Hello,

We sell hobby toys online and want a ready-to-fly camera quadcopter with propeller guards, for beginners from 14 up. We plan on 100,000 a year. The set will sell at about 90 dollars, so the craft alone must leave the factory for under 25.

It travels fully assembled in a carton 460 x 460 x 110 mm inside. With its battery, but without guards and camera, it should weigh 120 g. It runs on the 3.7 V, 780 mAh cell that we already sell as a spare: 45 x 25 x 9 mm, with a two-pole plug at 2.5 mm pitch. We expect about 20 W in the hover and 0.12 h of flight, just over 7 minutes. With guards and camera on, it must still climb on a half-empty cell.

The camera looks forward, records 720p on a microSD card and sends live video on 5.8 GHz to our monitor. Our transmitter works on 2.4 GHz. The pilot must be able to tell front from rear in the air, also at dusk.

Most returns on such toys follow a crash or a rough parcel journey. Whichever side meets a flat wall, the wall must touch a guard and not a propeller. A fall of 1 m onto carpet must break nothing. We would rather post a spare than take a craft back, so customers must be able to change propellers, guards and landing gear at home with small screwdrivers. The battery must change without tools, with no more than 20 N to open whatever closes over it. No wire should hang outside where it can snag, apart from the camera's own lead and aerial and a short loop at the battery.

The maker is a plastic toy moulder. Its moulds can have one slide at most, and assembly is by hand, with screwdrivers and small hand presses but no welding or gluing jigs.

Please send us a design and say openly where it falls short.

Regards,
Product manager

## Design

**What has to be lifted, and what hits it**

1. *Hover load.* Guards and camera add about 20 g to the 120 g craft, and my piece-by-piece estimate with everything fitted is 138 g. Each of four rotors then carries 138 / 4 = 34.5 g. Flight hardly loads the frame: a full thrust of 56 g, 80 mm out from the body's edge, bends an arm with 0.55 N x 80 mm = 44 N mm. Falls and parcel handling decide the structure.

**Seven minutes from one small cell**

2. *Large, slow propellers.* They are 134 mm across, with their axes 120 mm from the centre. Neighbouring axes are 120 x √2 = 170 mm apart, which leaves 36 mm between the discs. Propellers of half the diameter, straight on the motors, would save the gears. But a quarter of the disc area doubles the ideal hovering power, from 1.1 to 2.1 W a rotor, and the flight time goes.

3. *Brushed motors with one gear stage.* The large propeller needs an estimated 5.4 mN m at 3,950 rpm. An 8.5 x 20 mm coreless motor gives 0.7 mN m an ampere, so direct drive would take 5.4 / 0.7 = 7.7 A. The motor stalls at 3.7 V / 0.66 ohm = 5.6 A. Brushless motors could drive it directly, but need four speed controllers, a cost that works against the 25 dollars. A pair of 11 and 64 teeth gives 5.82 to 1:
   - hovering: 5.4 / (5.82 x 0.9) = 1.0 mN m at the motor, about 1.6 A with its idle losses;
   - flat out: 1.6 x 5.82 x 0.9 = 8.4 mN m at the rotor, 1.55 times the hovering torque;
   - teeth: 1.6 mN m / 1.65 mm = 1 N, or about 1 / (1.9 x 0.3 x 0.3) = 6 N/mm² at the root, which is low for moulded wheels of module 0.3. Wear and the warm nylon pinion need an endurance run.

4. *Current.* At hovering speed a motor needs about 2.7 V, so the cell gives 4 x 1.6 x 2.7 / 3.7 = 4.7 A, plus 0.55 A for lights and camera. With the losses in cell and wires that is about 5.5 A, or 20 W.

**Keeping a 0.3 module mesh true in a toy**

5. *One carrier for motor and rotor shaft.* Bearing seats moulded into the shells would save four pieces, but the mesh would then depend on how two large, thin mouldings meet. Backlash is only 0.1 mm. So each arm has a carrier that sets the 11.25 mm between centres, and the shells merely trap it. It is glass-filled nylon, so that its crush ribs keep their grip on a warm motor.

6. *Rotor shaft.* A 2 mm stainless shaft runs in two bought bronze bushes, 17.5 mm apart between their middles. Lift presses the gear's hub against the lower bush. A flat and a cross screw hold the propeller.

7. *Heat.* A hovering motor loses 1.6² x 0.66 = 1.7 W. The carrier's ring grips only the lowest third of the can. Above it, a tower open toward the rotor lets the wash in, and four holes in the deck let it out. A screen on the carrier, 7 mm wide and 1.5 mm higher than the can, keeps fingers off the hot metal and leaves a slot of about 1 mm on each side for the air. A 3 mm stave would be enough to guide the motor in, but would leave gaps of over 3 mm.

**A body that hides its wires**

8. *Two shells.* An open frame with a canopy needs less plastic but leaves the motor leads bare. Two ABS shells with 0.92 mm walls meet at a level seam and form hollow arms. Three ribs in each arm clip the wires below the seam, where the closing shell can't pinch them.

9. *Front and rear.* The front propellers are black and the rear ones red, from the same two moulds. A strip of three LEDs shines under each arm, white in front and red at the rear, because four alike would not tell front from rear at dusk. For 6 mA at 3.7 V, a white LED needs (3.7 - 2.9) / 0.006 = 133 ohm and a red one (3.7 - 2.0) / 0.006 = 283 ohm, so 280. The resistors sit on the strips.

**What takes the knocks**

10. *Guards.* A full hoop of 3 mm rod, 15 mm outside the tips, weighs 3.3 g; an arc over the outer side weighs about 0.8 g. Four arcs save some 10 g and still meet a flat wall first. Each guard is one polypropylene piece with three spokes, two pegs and a screw.

11. *Skids.* Two identical polypropylene skids stand 86 mm apart and keep the camera 30 mm off the floor. One mould serves both sides.

**Battery and camera**

12. *Bay and door.* The cell slides in from the rear between guides 25.8 mm apart, under a roof that keeps it off the board and wires. A screwed lid would be simpler but needs a tool, so the door hinges and latches with a sprung tongue.

13. *Camera.* It hangs under the bay on two hooks, and its lead has a plug at each end, so it can be posted as a spare. Camera module, video sender and aerials are bought.

14. *Flight board.* Four low-side switches drive the motors through 3 A plugs. Firmware, still to be written, must keep the craft level for beginners, hold each motor to 2.7 A and stop all four when a rotor is blocked.

**Making it: 100,000 sets, one slide at most**

- Shells, door, bay roof, camera case and lid: moulded ABS. A slide forms the hinge bore in lower shell and door; the others need none.
- Guards, skids and propellers: moulded PP, which bends before it breaks; the propellers are of an impact copolymer. Skids and propellers use one slide each.
- Carriers: moulded PA6-GF30. Pinions: PA6. Main gears: acetal. Light covers: polycarbonate.
- Shafts: headed from wire, knurled, cross-drilled and ground.
- Flight board, camera board and light strips: FR4, etched and reflowed.
- Bought: motors, bushes, cell, foam pad, plugs and sockets, electronic modules and 39 thread-forming screws.

**Putting it together**

1. Press the bushes into the carriers and the pinions onto the motors; push the motors into the carriers and set these in the lower shell.
2. Fit the white light strips in front and the red ones at the rear, then covers, foam pad, bay roof and flight board.
3. Plug in and clip the wires. Close the upper shell and drive 16 screws from below.
4. Fit the guards. Then slide each shaft with its gear up from below, hold it, and screw on the propeller.
5. Clip on the camera, insert the cell, hang the door and screw on the skids.

At home, a propeller takes one screw, and so does a guard, whose screw lies under the propeller; a skid takes two. While a propeller is off, its loose shaft must be held.

**Check against the brief**

- Carton 460 x 460 x 110 mm: met. The craft is 410 mm over opposite guards and 99 mm high.
- 120 g without guards and camera: estimated at 118 g, within the error of the estimate; to be weighed.
- About 20 W: 20 W worked out; to be tested.
- 0.12 h: 5.5 A x 0.12 h = 0.66 Ah of 0.78; to be tested.
- Climb on a half-empty cell: to be tested. After losses in cell and wires I expect only 1.2 times the weight at 3.7 V. This is the thinnest margin; if it fails, weight must come off.
- Wall meets guard first: met at rest, by 18 mm or more. The guards are soft, though: an estimated 1.6 N brings a spoke the 12 mm or so to the blade. That takes 1.6 N x 12 mm / 2 = 0.01 J, which the craft carries at 0.4 m/s, so an ordinary bump does it. I chose them for low weight, but a blade that strikes a spoke can break and throw pieces. Spokes stiff enough to stay clear in a bump at flying speed would be too heavy for the climb, so the propellers are moulded in an impact grade of PP. They must shed nothing when a spoke is pushed into them at full speed; to be tested. The contact itself stays open: it takes stiffer spokes or shorter blades, and I must ask how much climb you would give up for them.
- Fall of 1 m: to be tested.
- Rough parcel journey: to be drop-tested in the carton, which leaves only 5 mm for padding above and below.
- Your spare cell: met when new. The bay leaves it about 0.7 mm of room in width and height; if an aged, swollen cell is thicker than 9.6 mm, the bay's roof must rise. The socket has the 2.5 mm pitch; its shape and polarity must still be checked against your plug.
- Battery without tools: met. Opening force under 20 N: estimated at 8 to 14 N; to be tested.
- Spares fitted at home: met for propellers, guards and skids. A worn motor is harder: all four propellers and 16 screws come out.
- 720p, card and 5.8 GHz: met by the bought modules. Forward view: the lens looks out between the black propellers, but the video aerial crosses some 25° above its axis. The module's angle of view must be checked, and the aerial bent aside if it shows. 2.4 GHz: the board has a receiver with a 31 mm quarter-wave aerial; the links to your monitor and transmitter are to be tested.
- Front and rear told apart: met in daylight by propeller colour. The white and red lights must be tried at dusk on a low cell: at 3.0 V the white ones get only (3.0 - 2.9) / 133 ohm = 0.8 mA, and may need a step-up supply.
- No loose wires: met, with only the exceptions you allow.
- One slide a mould, hand assembly: met.
- 25 dollars: not costed; a priced parts list must come before the moulds. Brushed motors, moulded gears and shared moulds serve it.

One more doubt is the motor can, which I estimate at 80 °C after a flight without its screen. Bare metal that hot burns a finger at a touch, so each can is screened. But the screen hinders the cooling air and the can will run hotter, so its heat must be measured with the screen in place.

Two tests hold up the release, because someone could be hurt: the spoke pushed into a propeller at full speed, and the heat of the screened motors.

design.py (build123d, millimetres) builds the pieces and their assembly, and ends with product, the parts list, where each made piece names the folder of its shop programs. Its other words: bodies: what moves as one, the first standing still; joins: how the copies of a body hold; joints: a tree, each at 0 in the pose drawn; after: joints that move first; holds_by: the pair that keeps a setting, or hand, or load; stops: copies that meet at the end of a range; couples: gears, screws, belts and cables; cables: drawn only; order: each copy with the way it comes from, and how far; show: about six seconds of the product at work; comes_out: pulls right out; limbs: a latch, tab or flap that bends as part of its piece; yearly: how many are made in a year; spec: the ratings, loads, sizes and flows of such a product; drives: what moves each axis; balances: it walks, flies, swims or balances. Part 1 of 2:

FILE: design.py
"""Sky Watcher Pro: a toy camera quadcopter with four geared rotors and propeller guards.

Pieces of the body are drawn with x forward and y to the left; pieces of an arm with x running out
along it. All keep their height above the floor.
"""

import functools
import math
from bisect import bisect_right

from build123d import *


# ---- Layout
HEADING = 45
REACH = 120  # body centre to rotor axis
STATIONS = {"front right": (-45, 1, 92), "front left": (45, -1, 185), "rear left": (135, 1, 270), "rear right": (225, -1, 33)}  # arm, hand (1: anticlockwise), blades
ARMS = [arm for arm, _, _ in STATIONS.values()]
CORNERS = [(1, -1), (1, 1), (-1, 1), (-1, -1)]
SEAM = 61
WALL = 0.92
DRAFT = 1.5
PLAY = 0.1
LEAD_IN = 0.3  # chamfer on pegs, spigots and the mouths of their holes

# ---- Thread-forming screws and their bosses
SCREW_D, PILOT_D, CLEAR_D, BOSS_D, WELL_D = 1.4, 1.1, 1.6, 3.2, 3.1
SHORT_SCREW, LONG_SCREW, BOARD_SCREW, NECK_SCREW, HINGE_SCREW = 5, 6, 10, 12, 16

# ---- Shells
DISC_R, DISC_SHOULDER = 39.5, (34.5, 68)
DOME_R, DOME_FOOT, DOME_TOP = 26, 70, 81.3
BLEND = 2
# An arm's rows: place along it, half width, height over the seam, fullness above it, depth under it
ARM_ROWS = [(16, 14.5, 11.7, 0.56, 12), (38, 12.3, 11.2, 0.56, 12), (55, 10.1, 10.6, 0.56, 12), (72, 8.4, 9.8, 0.58, 11), (88, 7.3, 8.8, 0.6, 9.5), (97, 7, 8.2, 0.62, 8.5),
            (104, 7.7, 7.7, 0.67, 8), (110, 9.7, 7.3, 0.75, 7.5), (116, 11.8, 7, 0.82, 7.2), (REACH, 12.3, 6.9, 0.84, 7.2)]
BELLY_FULLNESS = 0.8
BELLY, BELLY_R, DECK, POD_TOP = 50, 25, 57, 67.3
STEP_FROM, STEP_TO = 63, 67.5  # the belly steps up to the deck that carries light and drive
VENT_FIRST, VENT_PITCH, VENT_COUNT, VENT_SIZE, VENT_SIDE, VENT_CLOSING = 46, 3.45, 4, (1, 2.9), 7.9, 0.4
BROW_TOP = 62.7
SPINE_R, SPINE_START, SPINE_END = 4, (86, 69.4), (107, 70.3)  # the ridge that runs into the tower; place along the arm and height of its crown
SHELL_SCREWS, SHELL_JOINT, SHELL_SPIGOT, WELL_FLOOR, NECK_JOINT = (33, 59.5), 66, 1, 1, 63
RIBS, RIB_T, RIB_DEPTH, TAB_RISE = (52, 71, 90), 0.9, 1.5, 1.3
MOTOR_WIRE, FINE_WIRE, BATTERY_WIRE = 0.7, 0.6, 1.4
CLIP_SLOT, CLIP_Z = 2 * MOTOR_WIRE - 0.05, 58.4  # pinches the motor's pair of leads, which holds the light's pair down
DECK_VENT_D, DECK_VENT_R, DECK_VENT_ANGLES = 4, 7.4, (-85, -45, 45, 85)

# ---- Drive: one spur stage
MODULE, PINION_TEETH, GEAR_TEETH, PRESSURE_ANGLE, SHIFT, BACKLASH = 0.3, 11, 64, 20, 0.3, 0.1
DEDENDUM = 1.4  # in modules; with the backlash it lets the centres close by 0.1
CENTRES = MODULE * (PINION_TEETH + GEAR_TEETH) / 2
RATIO = GEAR_TEETH / PINION_TEETH
MOTOR_X = REACH - CENTRES
MOTOR_D, MOTOR_L, MOTOR_Z, MOTOR_SHAFT_D, MOTOR_SHAFT_L = 8.5, 20, 56.8, 1, 3.5  # 8520 coreless motor
PINION_Z, PINION_W, PINION_BORE, PINION_HUB, MOTOR_KNURL_D = 52.7, 2.8, 0.99, (2.5, 0.8), 1.08
GEAR_Z, GEAR_W, GEAR_WEB, GEAR_RIM_D, GEAR_HUB_D, GEAR_HUB_Z = 53, 1.9, 0.9, 16.2, 4.2, 49.4
GEAR_HOLES, GEAR_HOLE_D, GEAR_HOLE_R = 5, 3.6, 5.1
SHAFT_D, SHAFT_PLAY, SHAFT_TOP, SHAFT_HEAD, KNURL_D, KNURL_L = 2, 0.03, 80.2, (3.2, 1), 2.1, 4.8
FLAT_Y, FLAT_Z = -0.7, 77.2  # the flat that clocks the propeller
BUSH_D, BUSH_L, BUSH_ZS, END_FLOAT = 5, 2, (55.5, 73), 0.3
PRESS, BUSH_PRESS = 0.1, 0.05  # how far knurls and crush ribs bite, on the diameter; less round a bush, where the ring is small and stiff
SEAT_PLAY, CRUSH_RIB_W, TUBE_RIB_T = 0.3, 0.4, 0.7
CARRIER_Z, TUBE_D, TUBE_TOP, TUBE_SPIGOT_D, TUBE_BORE, SHOULDER_D = 55.6, 8.7, 75.8, 7.4, 6.8, 3.7
SLEEVE_D, SLEEVE_TOP, SLEEVE_LIP_D, STAVE_W, STAVE_TOP, FOOT_T, FOOT_W = 10.6, 63.5, 6.5, 7, 78.3, 1, 3.8
LEAD_ANGLE, FORK_R, HOLD_DOWN_D = 155, 7.2, 2.4  # the side on which the motor's leads run down, their fork, and the stud over the can
TOWER_R, TOWER_TOP, TOWER_X, TOWER_FACE = 5.7, 78.3, MOTOR_X - 0.3, MOTOR_X + 2.5
SKIRT_R, SKIRT_NOSE_R, SKIRT_Z, SKIRT_RISE = 11.4, 6.6, 53.6, 2.2
FLOOR = DECK + WALL

# ---- Propellers, drawn for the anticlockwise hand with the leading edge toward +y
PROP_TOP = 89.5
BLADE_PLAN = [(6, -5.5), (14, -12.4), (66.8, -7.5), (65, 6.7), (12, 6.4)]
# A blade's rows: radius, pitch, camber, thickness, droop; the tip is thick enough to fill
BLADE_ROWS = [(0, 0, 0.011, 1.4, 0), (7, 0.13, 0.016, 1.4, 0.1), (14, 0.24, 0.021, 1.3, 0.2), (40, 0.26, 0.023, 1.1, 0.4), (70, 0.28, 0.024, 0.95, 0.7)]
BLADE_THINNING, BLADE_SPAN, BLADE_EDGE = 0.002, 14, 0.2
HUB_D, HUB_BORE, HUB_Z, BORE_TOP, VENT_D = 5.3, SHAFT_D + 0.05, BUSH_ZS[1] + BUSH_L, SHAFT_TOP, 1.2
CROSS_Z, CROSS_SCREW, CROSS_HOLE_D, CROSS_PILOT_D, CROSS_SEAT, CROSS_WELL_D = 78.6, (1, 5), 1.05, 0.8, 2.35, 2.3

# ---- Guards: spokes and arc share a centre inboard of the rotor
GUARD_CENTRE, GUARD_R, GUARD_Z, GUARD_SPAN, GUARD_SPLAY, HOOK_L = -17.5, 101, 97.3, 39.3, 31, 6.5
ARC_RADII, SPOKE_RADII = (1.05, 1.5), (1.45, 1.05)  # end, middle; root, top
SPOKE_ROOT, SPOKE_KNEE, KNEE_R, SPOKE_TOP_IN = (15.5, 68.8), (92, 72), 13, 0.5
RING_RADII, RING_H, EAR_D, EAR_H = (5, 8.3), 2.4, 4.5, 3.8
EARS, GUARD_SCREW_X, GUARD_SEAT = [(-4.3, 7), (-4.3, -7)], 8.2, 2.3
PEG_D, PEG_L = 2.2, 3.5
POD_HOLES, POD_SEATS = (PILOT_D - 0.05, PEG_D, PEG_D), (WELL_D + 2, EAR_D, EAR_D)

# ---- Skids. A leg's rows: height, inner and outer edge, thickness
LEG_ROWS = [(0.3, 30.4, 32.9, 2), (3.2, 29.8, 34.6, 3.9), (10, 31.7, 35.8, 3.5), (20, 32.2, 36.5, 3.3), (30, 31.3, 37, 3.2), (38, 29, 37.2, 3.2), (44, 25.8, 37.1, 3.2), (BELLY, 22, 36.8, 3.4)]
LEG_OFFSET, LEG_LEAN = 11.2, 0.16  # a leg's middle plane is y = x + offset - lean z
BAR_W, BAR_H, BAR_HALF = 4.4, 3.2, 32.2
SKID_PEG_X, SKID_SCREW, LUG_D, LUG_T = 27.8, (33.4, 32.4), 5, 2.2

# ---- Battery bay and door
BAY_REAR, BAY_FRONT, BAY_HALF, BAY_Z, BAY_EDGE = -37.5, 19, 16.5, 42.4, 2.2
BAY_FLOOR = BAY_Z + WALL
BATTERY, BATTERY_NOSE_R, PULL_TAB = (45, 25, 9), 2.5, (14, 8, 0.3)  # 780 mAh pouch cell
BATTERY_FRONT = 16
BATTERY_REAR = BATTERY_FRONT - BATTERY[0]
FOAM, FOAM_FITTED = (3, 12, 5), 2.1  # a buffer, squeezed by a third between the bay's front wall and the cell
GUIDE_Y, GUIDE_H, GUIDE_FLARE = BATTERY[1] / 2 + 0.4, 4.5, 8.5
ROOF_Z, ROOF_T, ROOF_REAR, ROOF_FLARE, ROOF_SPIGOT = 53, 1, -35.5, (4.5, 1.3), (2.2, 0.8)
ROOF_WINDOWS = [(-29.5, -19, -3.5, 11.5), (-16.5, -12, -11.5, 11.5), (-9.5, -5, -11.5, 11.5), (-2.5, 13, -11.5, 11.5)]
DOOR_REAR, DOOR_TOP, DOOR_CORNER, DOOR_EDGE = -47.3, 59.7, 2.8, 1.8
SLOT_COUNT, SLOT_PITCH, SLOT_W, SLOT_Z, SHORT_SLOT_TOP, NUB_D, NUB_Z, NUB_H = 7, 3.5, 1.2, (45.7, 55.8), 51, 1.8, 52.7, 0.5
TONGUE_W, TONGUE_T, TONGUE_ROOT, TONGUE_BEND, BARB_X, BARB_BACK, BARB_NOSE = 11, 1.3, BAY_REAR + 0.2, 7, -28.3, 55, 2.3
CATCH_Z, CATCH_DEPTH, CATCH_RAMP = DOOR_TOP + 0.3, 0.8, 18
STOP_Y, STOP_Z = 1.5 * SLOT_PITCH, (48.4, 52)  # the door's two ribs behind the cell
HINGE_X, HINGE_Z, HINGE_R, KNUCKLE_W, HINGE_LUG_W, HINGE_ARM_T, HEEL_L, DOOR_SWING = -30, 40.45, 1.8, 9.2, 3.2, 2.1, 3.6, 105
HINGE_SPAN = KNUCKLE_W + 4 * PLAY + 2 * HINGE_LUG_W
KNUCKLE_R = 1.7

# ---- Flight board, the sockets (length, width, height, height with plug) and their places
BOARD, BOARD_T, BOARD_Z, BOARD_CORNER, BOARD_POST = 38, 0.8, 59, 3, (15.6, 14.7)
BOARD_TOP = BOARD_Z + BOARD_T
MOTOR_SOCKET, MOTOR_SOCKET_AT, MOTOR_PITCH = (7.5, 3.8, 6, 8.1), (8.7, 15.8), 2.5  # JST EH
LIGHT_SOCKET, LIGHT_SOCKET_AT, FINE_PITCH = (4.25, 3.2, 4.2, 5.7), (16.4, 9.4), 1.25  # Molex PicoBlade
CAMERA_SOCKET, LEAD_SOCKET, LEAD_SOCKET_AT = (6.75, 3.4, 5.5, 7), (6.75, 3.2, 4.2, 5.7), (0, 16)  # Molex PicoBlade, four poles, at both ends of the camera's lead
BATTERY_SOCKET, BATTERY_SOCKET_AT, BATTERY_PITCH = (7.4, 4.2, 9, 12), (-25, -10, 57.3), 2.5  # on a pigtail, so that it can be drawn out of the bay and parted
SOCKET_WALL = 0.5
# Each lead of the pigtail first passes a hole in the board, which takes the pull
PIGTAIL_HOLES, PIGTAIL_HOLE_D, PIGTAIL_ARCH = [(-17, 5.8), (-14.5, 3.3)], 1.7, 8.6
PIGTAIL_PADS = [(x, y - PIGTAIL_ARCH) for x, y in PIGTAIL_HOLES]
AERIAL_PAD, WHIP_D, WHIP_L, WHIP_RISE = (16.8, 0), 0.8, 31, 10  # a quarter wave at 2.4 GHz

# ---- Lights
COVER_ROWS = [(75, 7.2, -4.4, 0.7), (85.5, 6.5, -4, 0.7), (96, 5.9, -3.6, 0.7)]
COVER_WALL, COVER_SCREWS = 1.05, (COVER_ROWS[0][0], COVER_ROWS[-1][0])
STRIP, STRIP_PADS_X, STRIP_PADS_Y, LIGHT_WAY = (27, 5, 0.8), 79.6, 1, (3.4, 4.8)

# ---- Camera, clipped under the bay
CAMERA_REAR, CAMERA_FRONT, CAMERA_HALF, CAMERA_Z, CAMERA_SEAM, CAMERA_CORNER = -16.5, 25, 13, 30.6, 36.2, 3
CAMERA_WALL, CAMERA_BOARD_T, CAMERA_SCREWS = 0.95, 0.8, [(-13.2, -8.2), (20, 8.2)]
CAMERA_BOARD_TOP = CAMERA_SEAM - 0.6
HOOK_X, HOOK_W, HOOK_T, HOOK_Y, BARB, LEDGE_Z, CAMERA_PEG_D, LID_T = 7.7, 9, 0.9, 14.1, 0.8, 43.9, 2.8, 1.05
BARB_Z = LEDGE_Z + 2 * PLAY  # the barbs pass their ledges before the lid meets the bay
LENS_D, LENS_BASE, LENS_X, LENS_L = 7, (4, 8.5), 15.5, 10.5
RECORDER, RECORDER_T, CARD_SOCKET = (-10.4, 11, -11.5, 4), 0.8, (14, 14.5, 1.9)  # the camera module's own board, from x to x and y to y
SENDER, SENDER_X = (18, 16, 2.6), 0.5
LOUVRE, LOUVRE_PITCH, LOUVRE_COUNT = (14, 1.4), 3, 6  # under the sender
CARD_SLOT, CARD_X = (11.8, 1.4), -3.4  # for a microSD card, 11 x 15 x 1
LEAD_Y, LEAD_WAY, LEAD_WAY_AT = 7, (7.5, 3.8), (0, 20.3)  # the lead runs up outside the bay, clear of the cell
AERIAL_Y, AERIAL_TIP, COAX_D, AERIAL_SLEEVE = -8.7, (67.5, 0.6, 56), 1.2, (23, 3.6, 2)

UP = (Align.CENTER, Align.CENTER, Align.MIN)


# ======================================================================== Helpers


def tan(degrees):
    return math.tan(math.radians(degrees))


def block(x0, x1, y0, y1, z0, z1):
    """A box between two values of each coordinate."""
    return Solid.make_box(abs(x1 - x0), abs(y1 - y0), abs(z1 - z0), Plane((min(x0, x1), min(y0, y1), min(z0, z1))))


def post(x, y, root, tip, d, draft=0.0):
    """A boss or core pin along z: d across at its tip, wider toward its root by the draft."""
    at, length = Plane((x, y, root), x_dir=(1, 0, 0), z_dir=(0, 0, tip - root)), abs(tip - root)
    return Solid.make_cone(d / 2 + length * tan(draft), d / 2, length, at) if draft else Solid.make_cylinder(d / 2, length, at)


def peg(x, y, root, tip, d, draft=0.0):
    """A post with a lead-in at its tip."""
    neck = tip - math.copysign(LEAD_IN, tip - root)
    return post(x, y, root, neck, d, draft).fuse(post(x, y, neck, tip, d - 2 * LEAD_IN, 45))


def lead_in(x, y, face, way, d):
    """The chamfer at the mouth of a hole that runs up (way 1) or down (-1) from a face."""
    return post(x, y, face, face + way * LEAD_IN, d, 45)


def pad(x0, x1, y0, y1, root, tip, draft=1.0):
    """A rib or window along z: of these sizes at its tip, wider toward its root by the draft."""
    grow = 2 * abs(tip - root) * tan(draft)
    return Solid.make_loft([Wire.make_rect(abs(x1 - x0) + g, abs(y1 - y0) + g, Plane(((x0 + x1) / 2, (y0 + y1) / 2, z))) for z, g in ((root, grow), (tip, 0))], ruled=True)


def bar_y(x, z, y0, y1, d):
    """A round bar or hole along y."""
    return Solid.make_cylinder(d / 2, abs(y1 - y0), Plane((x, y0, z), z_dir=(0, y1 - y0, 0)))


def bar_x(y, z, x0, x1, d):
    """A round bar or hole along x."""
    return Solid.make_cylinder(d / 2, abs(x1 - x0), Plane((x0, y, z), z_dir=(x1 - x0, 0, 0)))


def on_arms(*shapes):
    return [Rot(0, 0, arm) * shape for arm in ARMS for shape in shapes]


def row_at(rows, x):
    """The row at x, on curves that pass through the given rows and never overshoot them."""
    rates = [[(v - u) / (b[0] - a[0]) for u, v in zip(a, b)] for a, b in zip(rows, rows[1:])]
    slopes = [rates[0], *([2 * p * q / (p + q) if p * q > 0 else 0 for p, q in zip(a, b)] for a, b in zip(rates, rates[1:])), rates[-1]]
    k = min(max(bisect_right([r[0] for r in rows], x), 1), len(rows) - 1) - 1
    h = rows[k + 1][0] - rows[k][0]
    t = (x - rows[k][0]) / h
    return [(1 + 2 * t) * (1 - t) ** 2 * a + t * (1 - t) ** 2 * h * p + t * t * (3 - 2 * t) * b + t * t * (t - 1) * h * q
            for a, b, p, q in zip(rows[k], rows[k + 1], slopes[k], slopes[k + 1])]


def even(rows, count, last=None):
    first, last = rows[0][0], last or rows[-1][0]
    return [row_at(rows, first + (last - first) * k / (count - 1)) for k in range(count)]


def flank(x, half, high, full, z, side):
    """One side of a section, from its rim at height z to its crown; full is 0.55 for an ellipse and 1 for nearly square."""
    lean = full * abs(high) * tan(2 * DRAFT)
    return Edge.make_bezier((x, side * half, z), (x, side * (half - lean), z + full * high), (x, side * full * half, z + high), (x, 0, z + high))


def hull(rows, z, inset, ends):
    """A half body along x through rows (x, half width, height, fullness), flat at z and turned round at its ends."""
    slopes = [0, *((b[1] - a[1]) / (b[0] - a[0]) for a, b in zip(rows, rows[2:])), 0]
    rows = [(x, w - inset * math.hypot(1, s), h - math.copysign(inset, h), f) for (x, w, h, f), s in zip(rows, slopes)]
    middle = Solid.make_loft([Wire([flank(*r, z, 1), flank(*r, z, -1), Edge.make_line((r[0], -r[1], z), (r[0], r[1], z))]) for r in rows])
    noses = []
    for end in ends:
        x, w, h, f = rows[-1 if end > 0 else 0]
        half = Face(Wire([flank(x, w, h, f, z, -end), Edge.make_line((x, 0, z + h), (x, 0, z)), Edge.make_line((x, 0, z), (x, -end * w, z))]))
        noses.append(Solid.revolve(half, 180, Axis((x, 0, 0), (0, 0, 1))))
    return middle.fuse(*noses)


def arm_rows():
    """The arm's rows at even steps; they level out into the round of the pod."""
    return even([*ARM_ROWS, (REACH + 1, *ARM_ROWS[-1][1:])], 27, REACH)


def rod(path, square, radius, count):
    """A round rod along a flat path; square is normal to its plane, and radius(share of the length) gives the taper."""
    shares = [k / count for k in range(count + 1)]
    return Solid.make_loft([Wire.make_circle(radius(t), Plane(path @ t, x_dir=square + square.cross(path % t), z_dir=path % t)) for t in shares])


def tray(x0, x1, half, rim, bottom, corner, edge):
    """A drafted box with round corners, from its rim to a bottom with a round edge."""
    with BuildPart() as box:
        with BuildSketch(Plane.XY.offset(rim)):
            with Locations(((x0 + x1) / 2, 0)):
                RectangleRounded(x1 - x0, 2 * half, corner)
        extrude(amount=bottom - rim, taper=1)
        fillet(box.edges().filter_by_position(Axis.Z, bottom - 0.01, bottom + 0.01), edge)
    return box.part


# ======================================================================== Shells


def tower(inset):
    """The hood over a motor."""
    with BuildPart() as hood:
        add(post(TOWER_X, 0, SEAM + 2.5, TOWER_TOP - inset, 2 * (TOWER_R - inset), 2.5))
        fillet(hood.edges().sort_by(Axis.Z)[-1], 1.2 - inset)
    return hood.part


def spine(inset):
    """The ridge that grows out of the arm's crown and gives the motor's leads room at the foot of the tower."""
    start, end = (Vector(x, 0, crown - SPINE_R) for x, crown in (SPINE_START, SPINE_END))
    return Solid.make_cylinder(SPINE_R - inset, (end - start).length, Plane(start, x_dir=(0, 1, 0), z_dir=end - start))


@functools.cache
def upper_skin(inset=0.0):
    """The body above the seam; with an inset, the room that far inside it."""
    with BuildPart() as arm:
        add(hull([r[:4] for r in arm_rows()], SEAM, inset, ends=[1]))
        add(tower(inset))
        if not inset:
            fillet([e for e in arm.edges() if abs((e @ 0.5).X - TOWER_X) < 7 and POD_TOP - 3 < (e @ 0.5).Z < POD_TOP + 3 and e.is_interior], 1)
        add(spine(inset))
        with BuildSketch(Plane.XZ):  # the guard's seat and the open face of the tower
            Polygon((TOWER_FACE + inset * tan(3), POD_TOP - inset), (REACH + 20, POD_TOP - inset), (REACH + 20, POD_TOP + 14), (TOWER_FACE - 14 * tan(3), POD_TOP + 14), align=None)
        extrude(amount=20, both=True, mode=Mode.SUBTRACT)
    with BuildPart() as skin:
        rim, foot = DISC_R - inset, (DOME_R - 0.45 * inset, DOME_FOOT - 1.1 * inset)
        shoulder = (DISC_SHOULDER[0] - 0.25 * inset, DISC_SHOULDER[1] - inset)
        with BuildSketch(Plane.XZ):
            with BuildLine():
                Polyline((0, DOME_TOP - inset), (0, SEAM), (rim, SEAM))
                slope = Line(shoulder, foot)
                Bezier((rim, SEAM), (rim - 0.2, SEAM + 4.2 - 0.6 * inset), slope @ 0 - (slope % 0) * (3.4 - 0.5 * inset), shoulder)
                TangentArc((0, DOME_TOP - inset), foot, tangent=(1, 0))
            make_face()
        revolve(axis=Axis.Z)
        add(on_arms(arm.part))
        if not inset:
            roots = [e for e in skin.edges().filter_by(GeomType.BSPLINE) if math.hypot((e @ 0.5).X, (e @ 0.5).Y) < DISC_R and abs((e @ 0.5).Y) > 1 and (e @ 0.5).Z > SEAM + 0.1]
            fillet(roots + [e for e in skin.edges().filter_by(GeomType.CIRCLE) if abs(e.radius - DOME_R) < 0.01], BLEND)
    return skin.part


def pod_points():
    """Where the guard's screw and its two pegs stand, seen from the rotor."""
    return [(GUARD_SCREW_X, 0), *EARS]


def drive_opening():
    """What the carrier's tube and the motor need of the pod's top."""
    with BuildPart() as opening:
        with BuildSketch(Plane.XY.offset(POD_TOP - 2 * WALL)):
            with Locations((REACH, 0)):
                Circle(TUBE_D / 2 + 0.35)
            with Locations((MOTOR_X, 0)):
                Circle(SLEEVE_D / 2 + 0.4)
            with Locations(((REACH + MOTOR_X) / 2, 0)):
                Rectangle(CENTRES, 5)
            with Locations((TOWER_FACE - 0.3, 0)):
                Rectangle(30, 20, align=(Align.MIN, Align.CENTER), mode=Mode.INTERSECT)
        extrude(amount=2 * WALL)
    return opening.part


def pod_holes(mouth):
    """The holes for the guard's screw and pegs, from one end of their bosses to their middle."""
    holes = [post(REACH + x, y, mouth, POD_TOP - PEG_L - 0.5, d, 0.6) for (x, y), d in zip(pod_points(), POD_HOLES)]
    return holes + [lead_in(REACH + x, y, POD_TOP, -1, PEG_D) for x, y in EARS if mouth == POD_TOP]


def door_catch():
    """The rib that the door's barb catches behind. Two gussets brace it, and their lower edges are ramps that lead the barb under it."""
    front, rear = BARB_X - CATCH_DEPTH / tan(BARB_BACK) - 0.02, -DISC_R + WALL / 2
    with BuildPart() as catch:
        add(pad(front - RIB_T, front, -TONGUE_W / 2, TONGUE_W / 2, DOME_FOOT, CATCH_Z, 0.6))
        add([pad(rear, front - RIB_T / 2, y - RIB_T / 2, y + RIB_T / 2, DOME_FOOT, CATCH_Z, 0.5) for y in (TONGUE_W / 3, -TONGUE_W / 3)])
        with BuildSketch(Plane.XZ):
            Polygon((front - RIB_T / 2, CATCH_Z), (rear - 1, CATCH_Z + (front - RIB_T / 2 - rear + 1) * tan(CATCH_RAMP)), (rear - 1, CATCH_Z), align=None)
        extrude(amount=TONGUE_W, both=True, mode=Mode.SUBTRACT)
    return catch.part


@functools.cache
def make_upper_shell():
    # Bosses for the screws from below, and those that take the guard and hold the carrier down
    tips = [(x, SHELL_JOINT - SHELL_SPIGOT) for x in SHELL_SCREWS] + [(COVER_SCREWS[1], NECK_JOINT)]
    places = [(x, 0, tip, BOSS_D) for x, tip in tips] + [(REACH + x, y, FLOOR + FOOT_T, d + 1.9) for (x, y), d in zip(pod_points(), POD_HOLES)]
    bosses = lambda root: on_arms(*[peg(x, y, root, tip, d, 0.6) if x in SHELL_SCREWS else post(x, y, root, tip, d, 0.6) for x, y, tip, d in places if tip < root])
    pilots = [post(x, 0, tip, SEAM + row_at(ARM_ROWS, x)[2] - 1.1, PILOT_D - 0.05, 0.6) for x, tip in tips] + pod_holes(FLOOR) + pod_holes(POD_TOP)
    # A stud in each tower's roof keeps the motor in its seat
    studs = on_arms(post(MOTOR_X, 0, TOWER_TOP, MOTOR_Z + MOTOR_L + PLAY, HOLD_DOWN_D, 3))
    # Level seats carry the whole of the guard's screw boss and ears where the pod falls away
    seats = [post(REACH + x, y, POD_TOP - 2.5, POD_TOP, d, 3) for (x, y), d in zip(pod_points(), POD_SEATS)]
    slits = [(VENT_FIRST + k * VENT_PITCH, side * (VENT_SIDE - k * VENT_CLOSING)) for k in range(VENT_COUNT) for side in (1, -1)]
    vents = [block(x - VENT_SIZE[0] / 2, x + VENT_SIZE[0] / 2, y - VENT_SIZE[1] / 2, y + VENT_SIZE[1] / 2, SEAM + 1, DOME_TOP) for x, y in slits]
    with BuildPart() as shell:
        add(upper_skin())
        add(on_arms(*seats))
        with BuildSketch(Plane.YZ.offset(BAY_REAR)):  # the brow over the door
            with Locations((0, SEAM)):
                Trapezoid(2 * BAY_HALF, BROW_TOP - SEAM, 75, align=(Align.CENTER, Align.MIN))
        extrude(amount=3.2)
        add(upper_skin(WALL).cut(*bosses(DOME_TOP), *studs, door_catch()), mode=Mode.SUBTRACT)
        add([*bosses(SEAM), door_catch() & block(BAY_REAR, 0, -BAY_HALF, BAY_HALF, BAY_Z, SEAM)])
        add(on_arms(drive_opening(), *pilots, *vents), mode=Mode.SUBTRACT)
    return shell.part


@functools.cache
def lower_skin(inset=0.0):
    """The body under the seam, with its battery bay; with an inset, the room that far inside it."""
    with BuildPart() as arm:
        add(hull([(x, half, -depth, BELLY_FULLNESS) for x, half, _, _, depth in arm_rows()], SEAM, inset, ends=[1]))
        with BuildSketch(Plane.XZ):
            Polygon((0, BAY_Z), (REACH + 20, BAY_Z), (REACH + 20, DECK + inset),
                    (STEP_TO - 0.55 * inset, DECK + inset), (STEP_FROM - 0.55 * inset, BELLY + inset), (0, BELLY + inset), align=None)
        extrude(amount=20, both=True, mode=Mode.SUBTRACT)
    with BuildPart() as skin:
        rim, flat = DISC_R - inset, (BELLY_R - 0.2 * inset, BELLY + inset)
        with BuildSketch(Plane.XZ):
            with BuildLine():
                Polyline((rim, SEAM), (0, SEAM), (0, BELLY + inset), flat)
                Bezier(flat, (DISC_R - 5 - 0.5 * inset, BELLY + 3 + 0.9 * inset), (rim - 0.3, SEAM - 6.5 + 0.6 * inset), (rim, SEAM))
            make_face()
        revolve(axis=Axis.Z)
        add(on_arms(arm.part))
        add(tray(BAY_REAR - 10, BAY_FRONT - inset, BAY_HALF - inset, SEAM, BAY_Z + inset, BAY_EDGE + 1 - inset, BAY_EDGE - inset))
        add(bay_mouth(), mode=Mode.SUBTRACT)
    return skin.part


def mouth_x(z):
    """The bay's open end leans with the draft."""
    return BAY_REAR + (SEAM - z) * tan(DRAFT)


def bay_mouth():
    with BuildPart() as behind:
        with BuildSketch(Plane.XZ):
            Polygon(*[(mouth_x(z) - back, z) for z, back in ((BAY_Z - 10, 0), (SEAM + 5, 0), (SEAM + 5, 15), (BAY_Z - 10, 15))], align=None)
        extrude(amount=BAY_HALF + 0.1, both=True)
    return behind.part


def skirt():
    """The wall round gear and pinion; it rises toward the arm."""
    lean = math.asin((SKIRT_R - SKIRT_NOSE_R) / CENTRES)
    touch = lambda x, r, side: (x - r * math.sin(lean), side * r * math.cos(lean))
    with BuildPart() as wall:
        for inset, taper, mode in ((0, 2, Mode.ADD), (WALL + 0.15, -1, Mode.SUBTRACT)):
            big, small = SKIRT_R - inset, SKIRT_NOSE_R - inset
            with BuildSketch(Plane.XY.offset(DECK)):
                with BuildLine():
                    ThreePointArc(touch(REACH, big, 1), (REACH + big, 0), touch(REACH, big, -1))
                    ThreePointArc(touch(MOTOR_X, small, 1), (MOTOR_X - small, 0), touch(MOTOR_X, small, -1))
                    for side in (1, -1):
                        Line(touch(REACH, big, side), touch(MOTOR_X, small, side))
                make_face()
            extrude(amount=SKIRT_Z - DECK, taper=taper, mode=mode)
        with BuildSketch(Plane.XZ):
            Polygon((MOTOR_X - SKIRT_NOSE_R - 1, SKIRT_Z), (REACH - 3, SKIRT_Z), (MOTOR_X - SKIRT_NOSE_R - 1, SKIRT_Z + SKIRT_RISE), align=None)
        extrude(amount=SKIRT_R + 1, both=True, mode=Mode.SUBTRACT)
    return wall.part


def leg_y(x, z):
    return x + LEG_OFFSET - LEG_LEAN * z


SKID_PEG = (SKID_PEG_X, leg_y(SKID_PEG_X, BELLY))
WELL_TOP = SHELL_JOINT - SHELL_SPIGOT - WELL_FLOOR


def lower_recesses():
    """All that reaches into the lower shell from underneath: screw wells and the hollows of the board's posts."""
    return [*on_arms(*[post(x, 0, BELLY - 2, WELL_TOP, WELL_D, 0.6) for x in SHELL_SCREWS]),
            *[post(sx * BOARD_POST[0], sy * (BOARD_POST[1] - 0.4), BAY_Z - 1, BOARD_TOP - BOARD_SCREW - 1.6, 1.3, 0.5) for sx, sy in CORNERS]]


def hinge_bore(pilot=CLEAR_D):
    """The hinge's screw forms its thread in the lug under its head and runs free beyond, so that it can't pinch the knuckle."""
    return bar_y(HINGE_X, HINGE_Z, -HINGE_SPAN / 2 - 0.5, 0, pilot).fuse(bar_y(HINGE_X, HINGE_Z, -KNUCKLE_W / 2 - PLAY, HINGE_SPAN / 2 + 0.5, CLEAR_D))


def hinge_lugs():
    """Carry the screw that the door turns on."""
    with BuildPart() as lugs:
        for side in (1, -1):
            with BuildSketch(Plane.XZ.offset(side * (KNUCKLE_W / 2 + 2 * PLAY))):
                with Locations((HINGE_X, HINGE_Z)):
                    Circle(HINGE_R)
                    Trapezoid(2 * HINGE_R, BAY_Z - HINGE_Z + WALL / 2, 92, align=(Align.CENTER, Align.MIN))
            extrude(amount=side * HINGE_LUG_W)
    return lugs.part


def bay_slots():
    """Take the camera's two hooks, with room for them to be pinched."""
    return [block(HOOK_X - HOOK_W / 2 - 0.2, HOOK_X + HOOK_W / 2 + 0.2, side * (HOOK_Y - HOOK_T - BARB - 0.5), side * (HOOK_Y + PLAY), BAY_Z - 1, LEDGE_Z + 1) for side in (1, -1)]


def lead_way():
    """Passes the plug of the camera's lead through the belly, beside the bay."""
    with BuildPart() as window:
        with BuildSketch(Plane.XY.offset(BELLY - 1)):
            with Locations(LEAD_WAY_AT):
                RectangleRounded(*LEAD_WAY, 0.8)
        extrude(amount=WALL + 2)
    return window.part


def cell_guides():
    """Two low walls that funnel the cell in from the whole width of the mouth and run inside the rear posts, ending just short of the hooks."""
    mouth, wall = mouth_x(BAY_FLOOR) + 0.3, BAY_HALF - WALL / 2
    throat, end = mouth + GUIDE_FLARE, HOOK_X - HOOK_W / 2 - 0.5
    with BuildPart() as guides:
        with BuildSketch(Plane.XY.offset(BAY_FLOOR + GUIDE_H)):
            Polygon((mouth, BAY_HALF - WALL), (throat, GUIDE_Y), (end, GUIDE_Y), (end, GUIDE_Y + RIB_T), (throat, GUIDE_Y + RIB_T), (throat - 2.7, GUIDE_Y + 2 * RIB_T),
                    (throat - 2.7, wall), (mouth, wall), align=None)
        extrude(amount=GUIDE_H + WALL / 2, dir=(0, 0, -1), taper=-0.6)
        mirror(about=Plane.XZ)
    return guides.part


def clip_y(x):
    """The middle of the slot that holds an arm's wires, in the rib at x."""
    return row_at(ARM_ROWS, x)[1] - WALL - RIB_DEPTH - CLIP_SLOT / 2


def clip_slot(x):
    """Takes the wires well under the seam, so that the upper shell can't trap them; its mouth is flared."""
    near, far = clip_y(x) - CLIP_SLOT / 2, clip_y(x) + CLIP_SLOT / 2
    with BuildPart() as slot:
        with BuildSketch(Plane.YZ.offset(x)):
            Polygon((near, CLIP_Z), (far, CLIP_Z), (far + 0.03, SEAM + 0.1), (near - 0.45, SEAM + 0.1), (near - 0.02, SEAM - 0.7), align=None)
        extrude(amount=RIB_T, both=True)
    return slot.part


@functools.cache
def make_lower_shell():
    # Ribs with tabs that lead the upper shell in, those on the left with a wire clip, and the tubes round the screw wells
    sides = [(x, side, row_at(ARM_ROWS, x)[1] - WALL) for x in RIBS for side in (1, -1)]
    ribs = [pad(x - RIB_T / 2, x + RIB_T / 2, clip_y(x) - CLIP_SLOT / 2 - RIB_T if side > 0 else RIB_DEPTH - w, side * (w + 3), BELLY - 1, SEAM + 1, 0.5) for x, side, w in sides]
    tabs = [pad(x - RIB_T / 2 + 0.05, x + RIB_T / 2 - 0.05, side * (w - RIB_DEPTH + 0.1), side * (w - 0.4), SEAM, SEAM + TAB_RISE) for x, side, w in sides]
    tubes = lambda root: [post(x, 0, root, SHELL_JOINT, WELL_D + 2 * WALL, 0.6) for x in SHELL_SCREWS]
    seats = [post(x, 0, SHELL_JOINT, SHELL_JOINT - SHELL_SPIGOT, BOSS_D + 2 * PLAY, 8).fuse(post(x, 0, WELL_TOP - 1, SHELL_JOINT, CLEAR_D)) for x in SHELL_SCREWS]
    # The posts under the bay's roof and the board, each with a spigot
    corners = [(sx * BOARD_POST[0], sy * BOARD_POST[1]) for sx, sy in CORNERS]
    posts = [post(x, y, BAY_Z - 1, ROOF_Z, BOSS_D, 0.5).fuse(post(x, y, ROOF_Z, ROOF_Z + ROOF_SPIGOT[1], ROOF_SPIGOT[0], 1)) for x, y in corners]
    pilots = [post(x, y, BOARD_Z, BOARD_TOP - BOARD_SCREW - 0.7, PILOT_D) for x, y in corners]
    # The level ledges that the camera's hooks stand on
    ledges = [pad(HOOK_X - HOOK_W / 2, HOOK_X + HOOK_W / 2, side * HOOK_Y, side * BAY_HALF, BAY_Z, LEDGE_Z) for side in (1, -1)]
    # Bosses for the skids and the light covers, and the holes of the deck
    skid_holes = [(sx * x, sy * y, d) for sx, sy in CORNERS for (x, y), d in ((SKID_SCREW, PILOT_D), (SKID_PEG, PEG_D))]
    skid_bosses = [post(x, y, BELLY + WALL / 2, BELLY + LONG_SCREW - LUG_T + 0.4, d + 2, 0.6) for x, y, d in skid_holes]
    skid_pilots = [post(x, y, BELLY - 1, DECK, d) for x, y, d in skid_holes] + [lead_in(x, y, BELLY, 1, d) for x, y, d in skid_holes if d == PEG_D]
    cover_bosses = [post(x, 0, DECK + WALL / 2, tip, d + 2, 0.6) for x, tip, d in zip(COVER_SCREWS, (SEAM + 0.6, NECK_JOINT), (PILOT_D, CLEAR_D))]
    spigots = [(MOTOR_X, SLEEVE_D + 1.5 * PLAY), (REACH, TUBE_SPIGOT_D + PLAY)]
    deck_holes = [post(x, 0, DECK, SEAM + 1, d) for x, d in ((COVER_SCREWS[0], PILOT_D), *spigots, (REACH + GUARD_SCREW_X, CLEAR_D))]
    deck_holes += [post(COVER_SCREWS[1], 0, NECK_JOINT, DECK, CLEAR_D, 0.6), *[lead_in(x, 0, FLOOR, -1, d) for x, d in spigots]]
    deck_holes.append(block(STRIP_PADS_X - LIGHT_WAY[0] / 2, STRIP_PADS_X + LIGHT_WAY[0] / 2, -LIGHT_WAY[1] / 2, LIGHT_WAY[1] / 2, DECK, FLOOR + 1))
    # The rotor's wash enters the tower's open face, passes the motor's can and leaves through the deck and the gear
    deck_holes += [Pos(REACH, 0, 0) * Rot(0, 0, angle) * post(DECK_VENT_R, 0, DECK, FLOOR + 1, DECK_VENT_D) for angle in DECK_VENT_ANGLES]
    # The peg that centres the camera
    centring = post(0, 0, BAY_Z, HINGE_Z - HINGE_R, CAMERA_PEG_D, 1)
    with BuildPart() as shell:
        add(lower_skin())
        add(lower_skin(WALL).cut(*on_arms(*ribs, *tubes(BELLY - 1)), *posts, *ledges, cell_guides()), mode=Mode.SUBTRACT)
        add([*on_arms(skirt(), *cover_bosses, *tabs, *tubes(SEAM)), *skid_bosses, hinge_lugs(), centring])
        add([*lower_recesses(), *on_arms(*seats, *deck_holes, *map(clip_slot, RIBS)), *pilots, *skid_pilots, *bay_slots(), lead_way(), hinge_bore(PILOT_D)], mode=Mode.SUBTRACT)
    return shell.part


def roof_plate(low, high, half):
    """A layer between these heights over the roof's underside, which turns up at the mouth to lead the cell in."""
    line = [(ROOF_REAR, ROOF_Z + ROOF_FLARE[1]), (ROOF_REAR + ROOF_FLARE[0], ROOF_Z), (BOARD_POST[0], ROOF_Z)]
    with BuildPart() as layer:
        with BuildSketch(Plane.XZ):
            Polygon(*[(x, z + low) for x, z in line], *[(x, z + high) for x, z in line[::-1]], align=None)
        extrude(amount=half, both=True)
    return layer.part


@functools.cache
def make_bay_roof():
    """Keeps the cell down and away from board and wires, carries the board, and has a pocket that backs the battery's socket."""
    (stop_x, middle, axis), width, top = BATTERY_SOCKET_AT, BATTERY_SOCKET[0] / 2 + 0.15, ROOF_Z + ROOF_T
    corners, bed, rear, root = [(sx * BOARD_POST[0], sy * BOARD_POST[1]) for sx, sy in CORNERS], axis - BATTERY_SOCKET[1] / 2, ROOF_REAR + ROOF_FLARE[0], ROOF_Z + ROOF_T / 2
    edge = -middle + width + ROOF_T
    with BuildPart() as roof:
        add(roof_plate(0, ROOF_T, edge + PLAY))
        add([post(x, y, ROOF_Z, top, BOSS_D + 1.4) for x, y in corners] + [post(x, y, top, BOARD_Z, CLEAR_D + 2 * ROOF_T, 0.6) for x, y in corners])
        # The ribs along the overhang; the right one and its neighbour are the pocket's walls
        add([pad(rear, -BOARD_POST[0], side * (edge - ROOF_T), side * edge, root, high, 0.6) for side, high in ((1, bed + 0.5), (-1, axis))])
        add(pad(rear, stop_x + ROOF_T + PLAY, middle + width, middle + width + ROOF_T, root, axis, 0.6))
        add(pad(stop_x + 0.02, stop_x + ROOF_T + 0.02, middle - width - ROOF_T / 2, middle + width + ROOF_T / 2, root, bed + 1.2, 0.6))
        add(pad(rear, stop_x + ROOF_T / 2, middle - ROOF_T / 2, middle + ROOF_T / 2, root, bed, 0.6))
        add([post(x, y, ROOF_Z, BOARD_Z, CLEAR_D, 0.6).fuse(post(x, y, ROOF_Z, ROOF_Z + ROOF_SPIGOT[1] + PLAY, ROOF_SPIGOT[0] + PLAY, 12)) for x, y in corners], mode=Mode.SUBTRACT)
        with BuildSketch(Plane.XY.offset(ROOF_Z)):
            for x0, x1, y0, y1 in ROOF_WINDOWS:
                with Locations(((x0 + x1) / 2, (y0 + y1) / 2)):
                    RectangleRounded(x1 - x0, y1 - y0, 2)
        extrude(amount=ROOF_T, mode=Mode.SUBTRACT)
    return roof.part


def door_body(inset):
    """The door's cap; with an inset, the room that far inside it."""
    with BuildPart() as cap:
        with BuildSketch(Plane.YZ.offset(BAY_REAR + 1)):
            with Locations((0, (BAY_Z + DOOR_TOP) / 2)):
                RectangleRounded(2 * (BAY_HALF - inset), DOOR_TOP - BAY_Z - 2 * inset, DOOR_CORNER - inset)
        extrude(amount=DOOR_REAR + inset - BAY_REAR - 1, taper=1)
        fillet(cap.faces().sort_by(Axis.X)[0].edges(), DOOR_EDGE - inset)
    return cap.part


def door_plan(width):
    """The sides of tongue or hinge: this wide at the door's rim, and drafted both ways."""
    side = [(BAY_REAR + x, width / 2 - abs(x) * tan(0.6)) for x in (20, 0, -20)]
    with BuildPart() as plan:
        with BuildSketch():
            Polygon(*side, *[(x, -y) for x, y in side[::-1]], align=None)
        extrude(amount=DOME_TOP)
    return plan.part


def door_tongue():
    """Sprung. Its barb stands nearly over the hinge, so that its tip swings in under the catch; 3 to 7 N on its top edge shut the door, and 8 to 14 N open it."""
    under, crest, rise = DOOR_TOP - TONGUE_T, CATCH_Z + CATCH_DEPTH, 0.12
    tip, foot = BARB_X + BARB_NOSE, DOOR_TOP + rise - 0.03
    with BuildPart() as tongue:
        with BuildSketch(Plane.XZ):
            Polygon((DOOR_REAR + WALL / 2, under - rise), (tip, under + rise), (tip, under + rise + 0.8), (BARB_X + 0.4, crest), (BARB_X, crest),
                    (BARB_X - (crest - foot) / tan(BARB_BACK), foot), (BAY_REAR - 0.5, DOOR_TOP - 0.03), (DOOR_REAR + 1.5, DOOR_TOP - WALL / 2), align=None)
        extrude(amount=TONGUE_W, both=True)
        add(door_plan(TONGUE_W), mode=Mode.INTERSECT)
    return tongue.part


def door_stop():
    """A rib that reaches the cell's end and pushes it home; inside the cap it ties the root of the tongue to that of the hinge."""
    rear, rim, floor, roof, (low, high) = DOOR_REAR + WALL / 2, BAY_REAR - 0.2, BAY_Z + WALL / 2, DOOR_TOP - WALL / 2, STOP_Z
    with BuildPart() as rib:
        with BuildSketch(Plane.XZ):
            Polygon((rear, BAY_Z + 2), (rear + 1, floor + 0.1), (rim, floor), (rim, low - 0.2), (BATTERY_REAR, low), (BATTERY_REAR, high), (rim, high + 0.2), (rim, roof),
                    (rear + 1, roof - 0.1), (rear, DOOR_TOP - 2), align=None)
        extrude(amount=RIB_T, both=True)
        with BuildSketch():
            with Locations(((rear + BATTERY_REAR) / 2, 0)):
                Trapezoid(RIB_T + 0.2, BATTERY_REAR - rear, 89.5, rotation=-90)
        extrude(amount=DOME_TOP, mode=Mode.INTERSECT)
    return rib.part


def door_hinge():
    """Arm and knuckle; the heel meets the bay when the door is wide open."""
    top = BAY_Z - 0.15
    heel = [(Pos(HINGE_X, HINGE_Z) * Rot(0, 0, -DOOR_SWING) * Pos(along, BAY_Z - HINGE_Z)).position for along in (HEEL_L, 0)]
    with BuildPart() as hinge:
        with BuildSketch(Plane.XZ):
            Polygon((BAY_REAR - 7, BAY_Z + WALL / 2), (BAY_REAR - 1, top - HINGE_ARM_T), (HINGE_X, top - HINGE_ARM_T - 0.2), (HINGE_X, HINGE_Z + KNUCKLE_R),
                    *[(mouth_x(z), z) for z in (top, BAY_Z + WALL / 2)], align=None)
            with Locations((HINGE_X, HINGE_Z)):
                Circle(KNUCKLE_R)
            Polygon((HINGE_X - KNUCKLE_R, HINGE_Z), (HINGE_X - 0.8, heel[0].Y), *[(p.X, p.Y) for p in heel], (HINGE_X, HINGE_Z), align=None)
        extrude(amount=KNUCKLE_W, both=True)
        add(door_plan(KNUCKLE_W), mode=Mode.INTERSECT)
    return hinge.part


@functools.cache
def make_door():
    with BuildPart() as door:
        add(door_body(0))
        add(door_body(WALL), mode=Mode.SUBTRACT)
        add(bay_mouth(), mode=Mode.INTERSECT)
        add([door_tongue(), door_hinge(), *[Pos(0, side * STOP_Y, 0) * door_stop() for side in (1, -1)]])
        add(hinge_bore(), mode=Mode.SUBTRACT)
        with BuildSketch(Plane.YZ.offset(DOOR_REAR - 1)):
            for k in range(-(SLOT_COUNT // 2), SLOT_COUNT // 2 + 1):
                top = SLOT_Z[1] if k else SHORT_SLOT_TOP
                with Locations((k * SLOT_PITCH, (SLOT_Z[0] + top) / 2)):
                    SlotOverall(top - SLOT_Z[0], SLOT_W, rotation=90)
        extrude(amount=WALL + 2, mode=Mode.SUBTRACT)
        add(bar_x(0, NUB_Z, DOOR_REAR - NUB_H, DOOR_REAR, NUB_D))
    return door.part


# ======================================================================== Drive


def crush_ribs(x, d, bite, floor, mouth):
    """Six ribs that centre and grip a round of size d whatever the mould's scatter; each starts with a lead-in."""
    crest, foot = (d - bite) / 2, d / 2 + SEAT_PLAY
    with BuildPart() as rib:
        with BuildSketch(Plane.XZ):
            Polygon((crest, floor), (crest, mouth + math.copysign(0.4, floor - mouth)), (foot - PLAY, mouth), (foot, mouth), (foot, floor), align=None)
        revolve(axis=Axis.Z, revolution_arc=math.degrees(CRUSH_RIB_W / crest))
    return [Pos(x, 0, 0) * Rot(0, 0, 30 + 60 * k - math.degrees(CRUSH_RIB_W / crest) / 2) * rib.part for k in range(6)]


@functools.cache
def make_carrier():
    """Holds motor and rotor shaft at their centre distance; drawn about the rotor. Glass-filled, so that the ribs keep their grip on a warm motor."""
    with BuildPart() as carrier:
        add([post(0, 0, FLOOR, TUBE_TOP, TUBE_D, 0.5), peg(0, 0, FLOOR, CARRIER_Z, TUBE_SPIGOT_D)])
        add([peg(-CENTRES, 0, FLOOR, CARRIER_Z, SLEEVE_D), post(-CENTRES, 0, FLOOR, STAVE_TOP, SLEEVE_D, 0.7)])
        # Above its ring the sleeve is only a stave that guides the motor in and screens the hot can from fingers; the air passes beside it
        with BuildSketch(Plane.YZ.offset(-2 * CENTRES)):
            with Locations((0, SLEEVE_TOP)):
                Rectangle(2 * SLEEVE_D, STAVE_TOP - SLEEVE_TOP, align=(Align.CENTER, Align.MIN))
                Trapezoid(STAVE_W + 0.4, STAVE_TOP - SLEEVE_TOP, 89, align=(Align.CENTER, Align.MIN), mode=Mode.SUBTRACT)
        extrude(amount=CENTRES + SLEEVE_D / 2 + 0.5, mode=Mode.SUBTRACT)
        add(block(-2 * CENTRES, -CENTRES, -STAVE_W, STAVE_W, SLEEVE_TOP, STAVE_TOP), mode=Mode.SUBTRACT)
        add(pad(-CENTRES + MOTOR_D / 2, -BUSH_D / 2, -RIB_T / 2, RIB_T / 2, FLOOR, TUBE_TOP - 2, 0.6))
        # A fork holds the leads taut against the can while the tower goes over them
        prongs = [pad(MOTOR_D / 2, FORK_R, side * (CLIP_SLOT / 2 + 0.05), side * (CLIP_SLOT / 2 + RIB_T), FLOOR, SLEEVE_TOP, 0.6) for side in (1, -1)]
        add([Pos(-CENTRES, 0, 0) * Rot(0, 0, LEAD_ANGLE) * prong for prong in prongs])
        # Three feet that the shells trap
        with BuildSketch(Plane.XY.offset(FLOOR)):
            for x, y in pod_points():
                SlotCenterPoint((x / 2, y / 2), (x, y), FOOT_W)
        extrude(amount=FOOT_T)
        add(post(GUARD_SCREW_X, 0, FLOOR, FLOOR + FOOT_T, CLEAR_D), mode=Mode.SUBTRACT)
        # Seat of an 8.5 mm motor can, which stops on a lip
        add([post(-CENTRES, 0, CARRIER_Z, MOTOR_Z, SLEEVE_LIP_D), post(-CENTRES, 0, MOTOR_Z, SLEEVE_TOP, MOTOR_D + SEAT_PLAY),
             post(-CENTRES, 0, STAVE_TOP, SLEEVE_TOP, MOTOR_D + 2 * SEAT_PLAY - PLAY, 0.5)], mode=Mode.SUBTRACT)
        add(crush_ribs(-CENTRES, MOTOR_D, PRESS, MOTOR_Z, SLEEVE_TOP - 0.3))
        # The tube is cored out between six webs; the lower bush stops on a ring and the upper on the three deeper webs
        low, high, seat = BUSH_ZS[0] + BUSH_L, BUSH_ZS[1], BUSH_D + SEAT_PLAY
        webs = [pad(edge, TUBE_D / 2, -TUBE_RIB_T / 2, TUBE_RIB_T / 2, FLOOR, HUB_Z - 0.2, 0.5) for edge in (SHOULDER_D / 2 + 0.2, seat / 2 - 0.05)]
        add(post(0, 0, TUBE_TOP, FLOOR + FOOT_T, TUBE_BORE, 0.5).cut(*[Rot(0, 0, 30 + 60 * k) * webs[k % 2] for k in range(6)]), mode=Mode.SUBTRACT)
        add([post(0, 0, CARRIER_Z, low, seat), post(0, 0, low, FLOOR + FOOT_T, SHOULDER_D), post(0, 0, high, TUBE_TOP, seat)], mode=Mode.SUBTRACT)
        add(crush_ribs(0, BUSH_D, BUSH_PRESS, low, CARRIER_Z) + crush_ribs(0, BUSH_D, BUSH_PRESS, high, HUB_Z - 0.2))
    return carrier.part

def make_bush():
    """ISO 2795 bush of sintered bronze, bought sized and oiled."""
    with BuildPart() as bush:
        Cylinder(BUSH_D / 2, BUSH_L, align=UP)
        chamfer(bush.edges().filter_by(GeomType.CIRCLE), LEAD_IN)
        Cylinder(SHAFT_D / 2, BUSH_L, align=UP, mode=Mode.SUBTRACT)
        chamfer(bush.edges(Select.LAST).filter_by(GeomType.CIRCLE), 0.2)
    return bush.part


def tooth_outline(teeth, shift, thinning):
    """An involute spur wheel with a tooth on +x; thinning is its share of the backlash."""
    pitch, angle = MODULE * teeth / 2, math.radians(PRESSURE_ANGLE)
    base, tip, root = pitch * math.cos(angle), pitch + MODULE * (1 + shift), pitch - MODULE * (DEDENDUM - shift)
    involute = lambda a: math.tan(a) - a
    half = lambda r: (MODULE * (math.pi / 2 + 2 * shift * math.tan(angle)) - thinning * BACKLASH) / (2 * pitch) + involute(angle) - involute(math.acos(min(base / r, 1)))
    start = max(base, root)
    with BuildSketch() as wheel:
        with BuildLine():
            for k in range(teeth):
                at = lambda r, side, k=k: (r * math.cos(2 * math.pi * k / teeth + side * half(r)), r * math.sin(2 * math.pi * k / teeth + side * half(r)))
                for side in (1, -1):
                    ThreePointArc(at(start, side), at((start + tip) / 2, side), at(tip, side))
                    if root < base:
                        Line(at(root, side), at(base, side))
                Line(at(tip, -1), at(tip, 1))
                Line(at(root, 1), at(root, -1, k + 1))
        make_face()
    return wheel.sketch


GEAR_HUB_TOP = BUSH_ZS[0] - END_FLOAT


def make_main_gear():
    """A thin wheel with lightening holes, pressed on the shaft's knurl."""
    with BuildPart() as gear:
        extrude(Pos(0, 0, GEAR_Z) * tooth_outline(GEAR_TEETH, -SHIFT, 0.7), amount=GEAR_W, dir=(0, 0, 1))
        middle = GEAR_Z + GEAR_W / 2
        add([post(0, 0, middle + side * GEAR_W / 2, middle + side * GEAR_WEB / 2, GEAR_RIM_D, 10) for side in (1, -1)], mode=Mode.SUBTRACT)
        add([post(0, 0, middle, end, GEAR_HUB_D, 1) for end in (GEAR_HUB_Z, GEAR_HUB_TOP)])
        with Locations((0, 0, middle)):
            Hole((KNURL_D - PRESS) / 2, depth=GEAR_W * 3)
            with PolarLocations(GEAR_HOLE_R, GEAR_HOLES):
                Hole(GEAR_HOLE_D / 2, depth=GEAR_W)
        add(lead_in(0, 0, GEAR_HUB_Z, 1, KNURL_D - PRESS), mode=Mode.SUBTRACT)
    return gear.part


def make_pinion():
    """Pressed on the knurl of the motor's 1 mm shaft until that bottoms in the blind bore."""
    top = PINION_Z + PINION_W + PINION_HUB[1]
    with BuildPart() as pinion:
        extrude(Pos(0, 0, PINION_Z) * tooth_outline(PINION_TEETH, SHIFT, 0.3), amount=PINION_W, dir=(0, 0, 1))
        add(post(0, 0, PINION_Z + PINION_W, top, PINION_HUB[0], 1))
        add([post(0, 0, MOTOR_Z - MOTOR_SHAFT_L, top, PINION_BORE), lead_in(0, 0, top, -1, PINION_BORE)], mode=Mode.SUBTRACT)
    return pinion.part


def shaft_outline(journal):
    """The shaft's half section: head, seat of the gear, journal, lead-in. The seat's knurl is drawn plain."""
    head, neck = SHAFT_HEAD[0] / 2, GEAR_HUB_Z + KNURL_L
    return [(0, GEAR_HUB_Z - SHAFT_HEAD[1]), (head - 0.3, GEAR_HUB_Z - SHAFT_HEAD[1]), (head, GEAR_HUB_Z - SHAFT_HEAD[1] + 0.3), (head, GEAR_HUB_Z), (KNURL_D / 2, GEAR_HUB_Z),
            (KNURL_D / 2, neck), (journal / 2, neck + 0.15), (journal / 2, SHAFT_TOP - LEAD_IN), (journal / 2 - 0.25, SHAFT_TOP), (0, SHAFT_TOP)]


def make_rotor_shaft():
    """It ends just past the cross hole, where a blow on a blade bends it least."""
    with BuildPart() as shaft:
        with BuildSketch(Plane.XZ):
            Polygon(*shaft_outline(SHAFT_D - SHAFT_PLAY), align=None)
        revolve(axis=Axis.Z)
        add([bar_y(0, CROSS_Z, -SHAFT_D, SHAFT_D, CROSS_HOLE_D), block(-SHAFT_D, SHAFT_D, -SHAFT_D, FLAT_Y, FLAT_Z, SHAFT_TOP)], mode=Mode.SUBTRACT)
    return shaft.part


def make_motor_can():
    """Can, front bearing, central magnet and brush cap of a coreless motor."""
    can, bore = MOTOR_D / 2, MOTOR_SHAFT_D / 2 + 0.02
    with BuildPart() as motor:
        with BuildSketch(Plane.XZ):
            Polygon((bore, 0), (can - 0.3, 0), (can, 0.3), (can, MOTOR_L - 0.3), (can - 0.3, MOTOR_L), (0, MOTOR_L), (0, MOTOR_L - 2), (can - 0.5, MOTOR_L - 2),
                    (can - 0.5, 1.5), (can - 1.2, 1.5), (can - 1.2, MOTOR_L - 5), (bore, MOTOR_L - 5), align=None)
        revolve(axis=Axis.Z)
    return motor.part


def make_motor_rotor():
    """Shaft with its knurled end, commutator and tubular winding."""
    coil, shaft = MOTOR_D / 2 - 0.65, MOTOR_SHAFT_D / 2
    with BuildPart() as rotor:
        with BuildSketch(Plane.XZ):
            Polygon((0, -MOTOR_SHAFT_L), (shaft - 0.15, -MOTOR_SHAFT_L), (shaft, LEAD_IN - MOTOR_SHAFT_L), (shaft, MOTOR_L - 4.9), (1, MOTOR_L - 4.9), (1, MOTOR_L - 4.6), (coil - 0.4, MOTOR_L - 4.6), (coil - 0.4, 2), (coil, 2),
                    (coil, MOTOR_L - 3.6), (0.8, MOTOR_L - 3.6), (0.8, MOTOR_L - 2.1), (0, MOTOR_L - 2.1), align=None)
        revolve(axis=Axis.Z)
        with BuildSketch(Plane.XY.offset(0.4 - MOTOR_SHAFT_L)):
            with PolarLocations(0, 2, angular_range=90):
                RegularPolygon(MOTOR_KNURL_D / 2, 4)
        extrude(amount=PINION_W - 0.6)
    return rotor.part


def blade_curves(*shares):
    """For each station along the propeller, its section's curves at these shares of the thickness (0: the camber line)."""
    def curve(x, pitch, camber, thick, droop, share):
        z = lambda y: PROP_TOP - BLADE_ROWS[0][3] / 2 - droop + pitch * y - camber * y * y + share * (thick - BLADE_THINNING * y * y)
        return Edge.make_bezier((x, -BLADE_SPAN, z(-BLADE_SPAN)), (x, 0, 2 * z(0) - (z(BLADE_SPAN) + z(-BLADE_SPAN)) / 2), (x, BLADE_SPAN, z(BLADE_SPAN)))
    rows = even([(-x, -pitch, *rest) for x, pitch, *rest in BLADE_ROWS[:0:-1]] + BLADE_ROWS, 29)
    return [[curve(*row, share) for share in shares] for row in rows]


def cross_hole():
    """Seat and pilot of the propeller's screw, which forms its thread in both walls of the hub."""
    return bar_y(0, CROSS_Z, -HUB_D, -CROSS_SEAT, CROSS_WELL_D).fuse(bar_y(0, CROSS_Z, -CROSS_SEAT, HUB_D / 2 + 0.5, CROSS_PILOT_D))


def hub_bore():
    """The shaft's flat clocks the hub and its end bottoms in it, so that the cross holes line up by themselves."""
    flat = FLAT_Y - (HUB_BORE - SHAFT_D) / 2
    with BuildPart() as bore:
        add([post(0, 0, HUB_Z, BORE_TOP, HUB_BORE), lead_in(0, 0, HUB_Z, 1, HUB_BORE)])
        with BuildSketch(Plane.YZ):
            Polygon((flat, BORE_TOP), (-SHAFT_D, BORE_TOP), (-SHAFT_D, FLAT_Z + PLAY), (-HUB_BORE / 2 - PLAY, FLAT_Z + PLAY), (flat, FLAT_Z + PLAY + 0.5), align=None)
        extrude(amount=SHAFT_D, both=True, mode=Mode.SUBTRACT)
    return bore.part
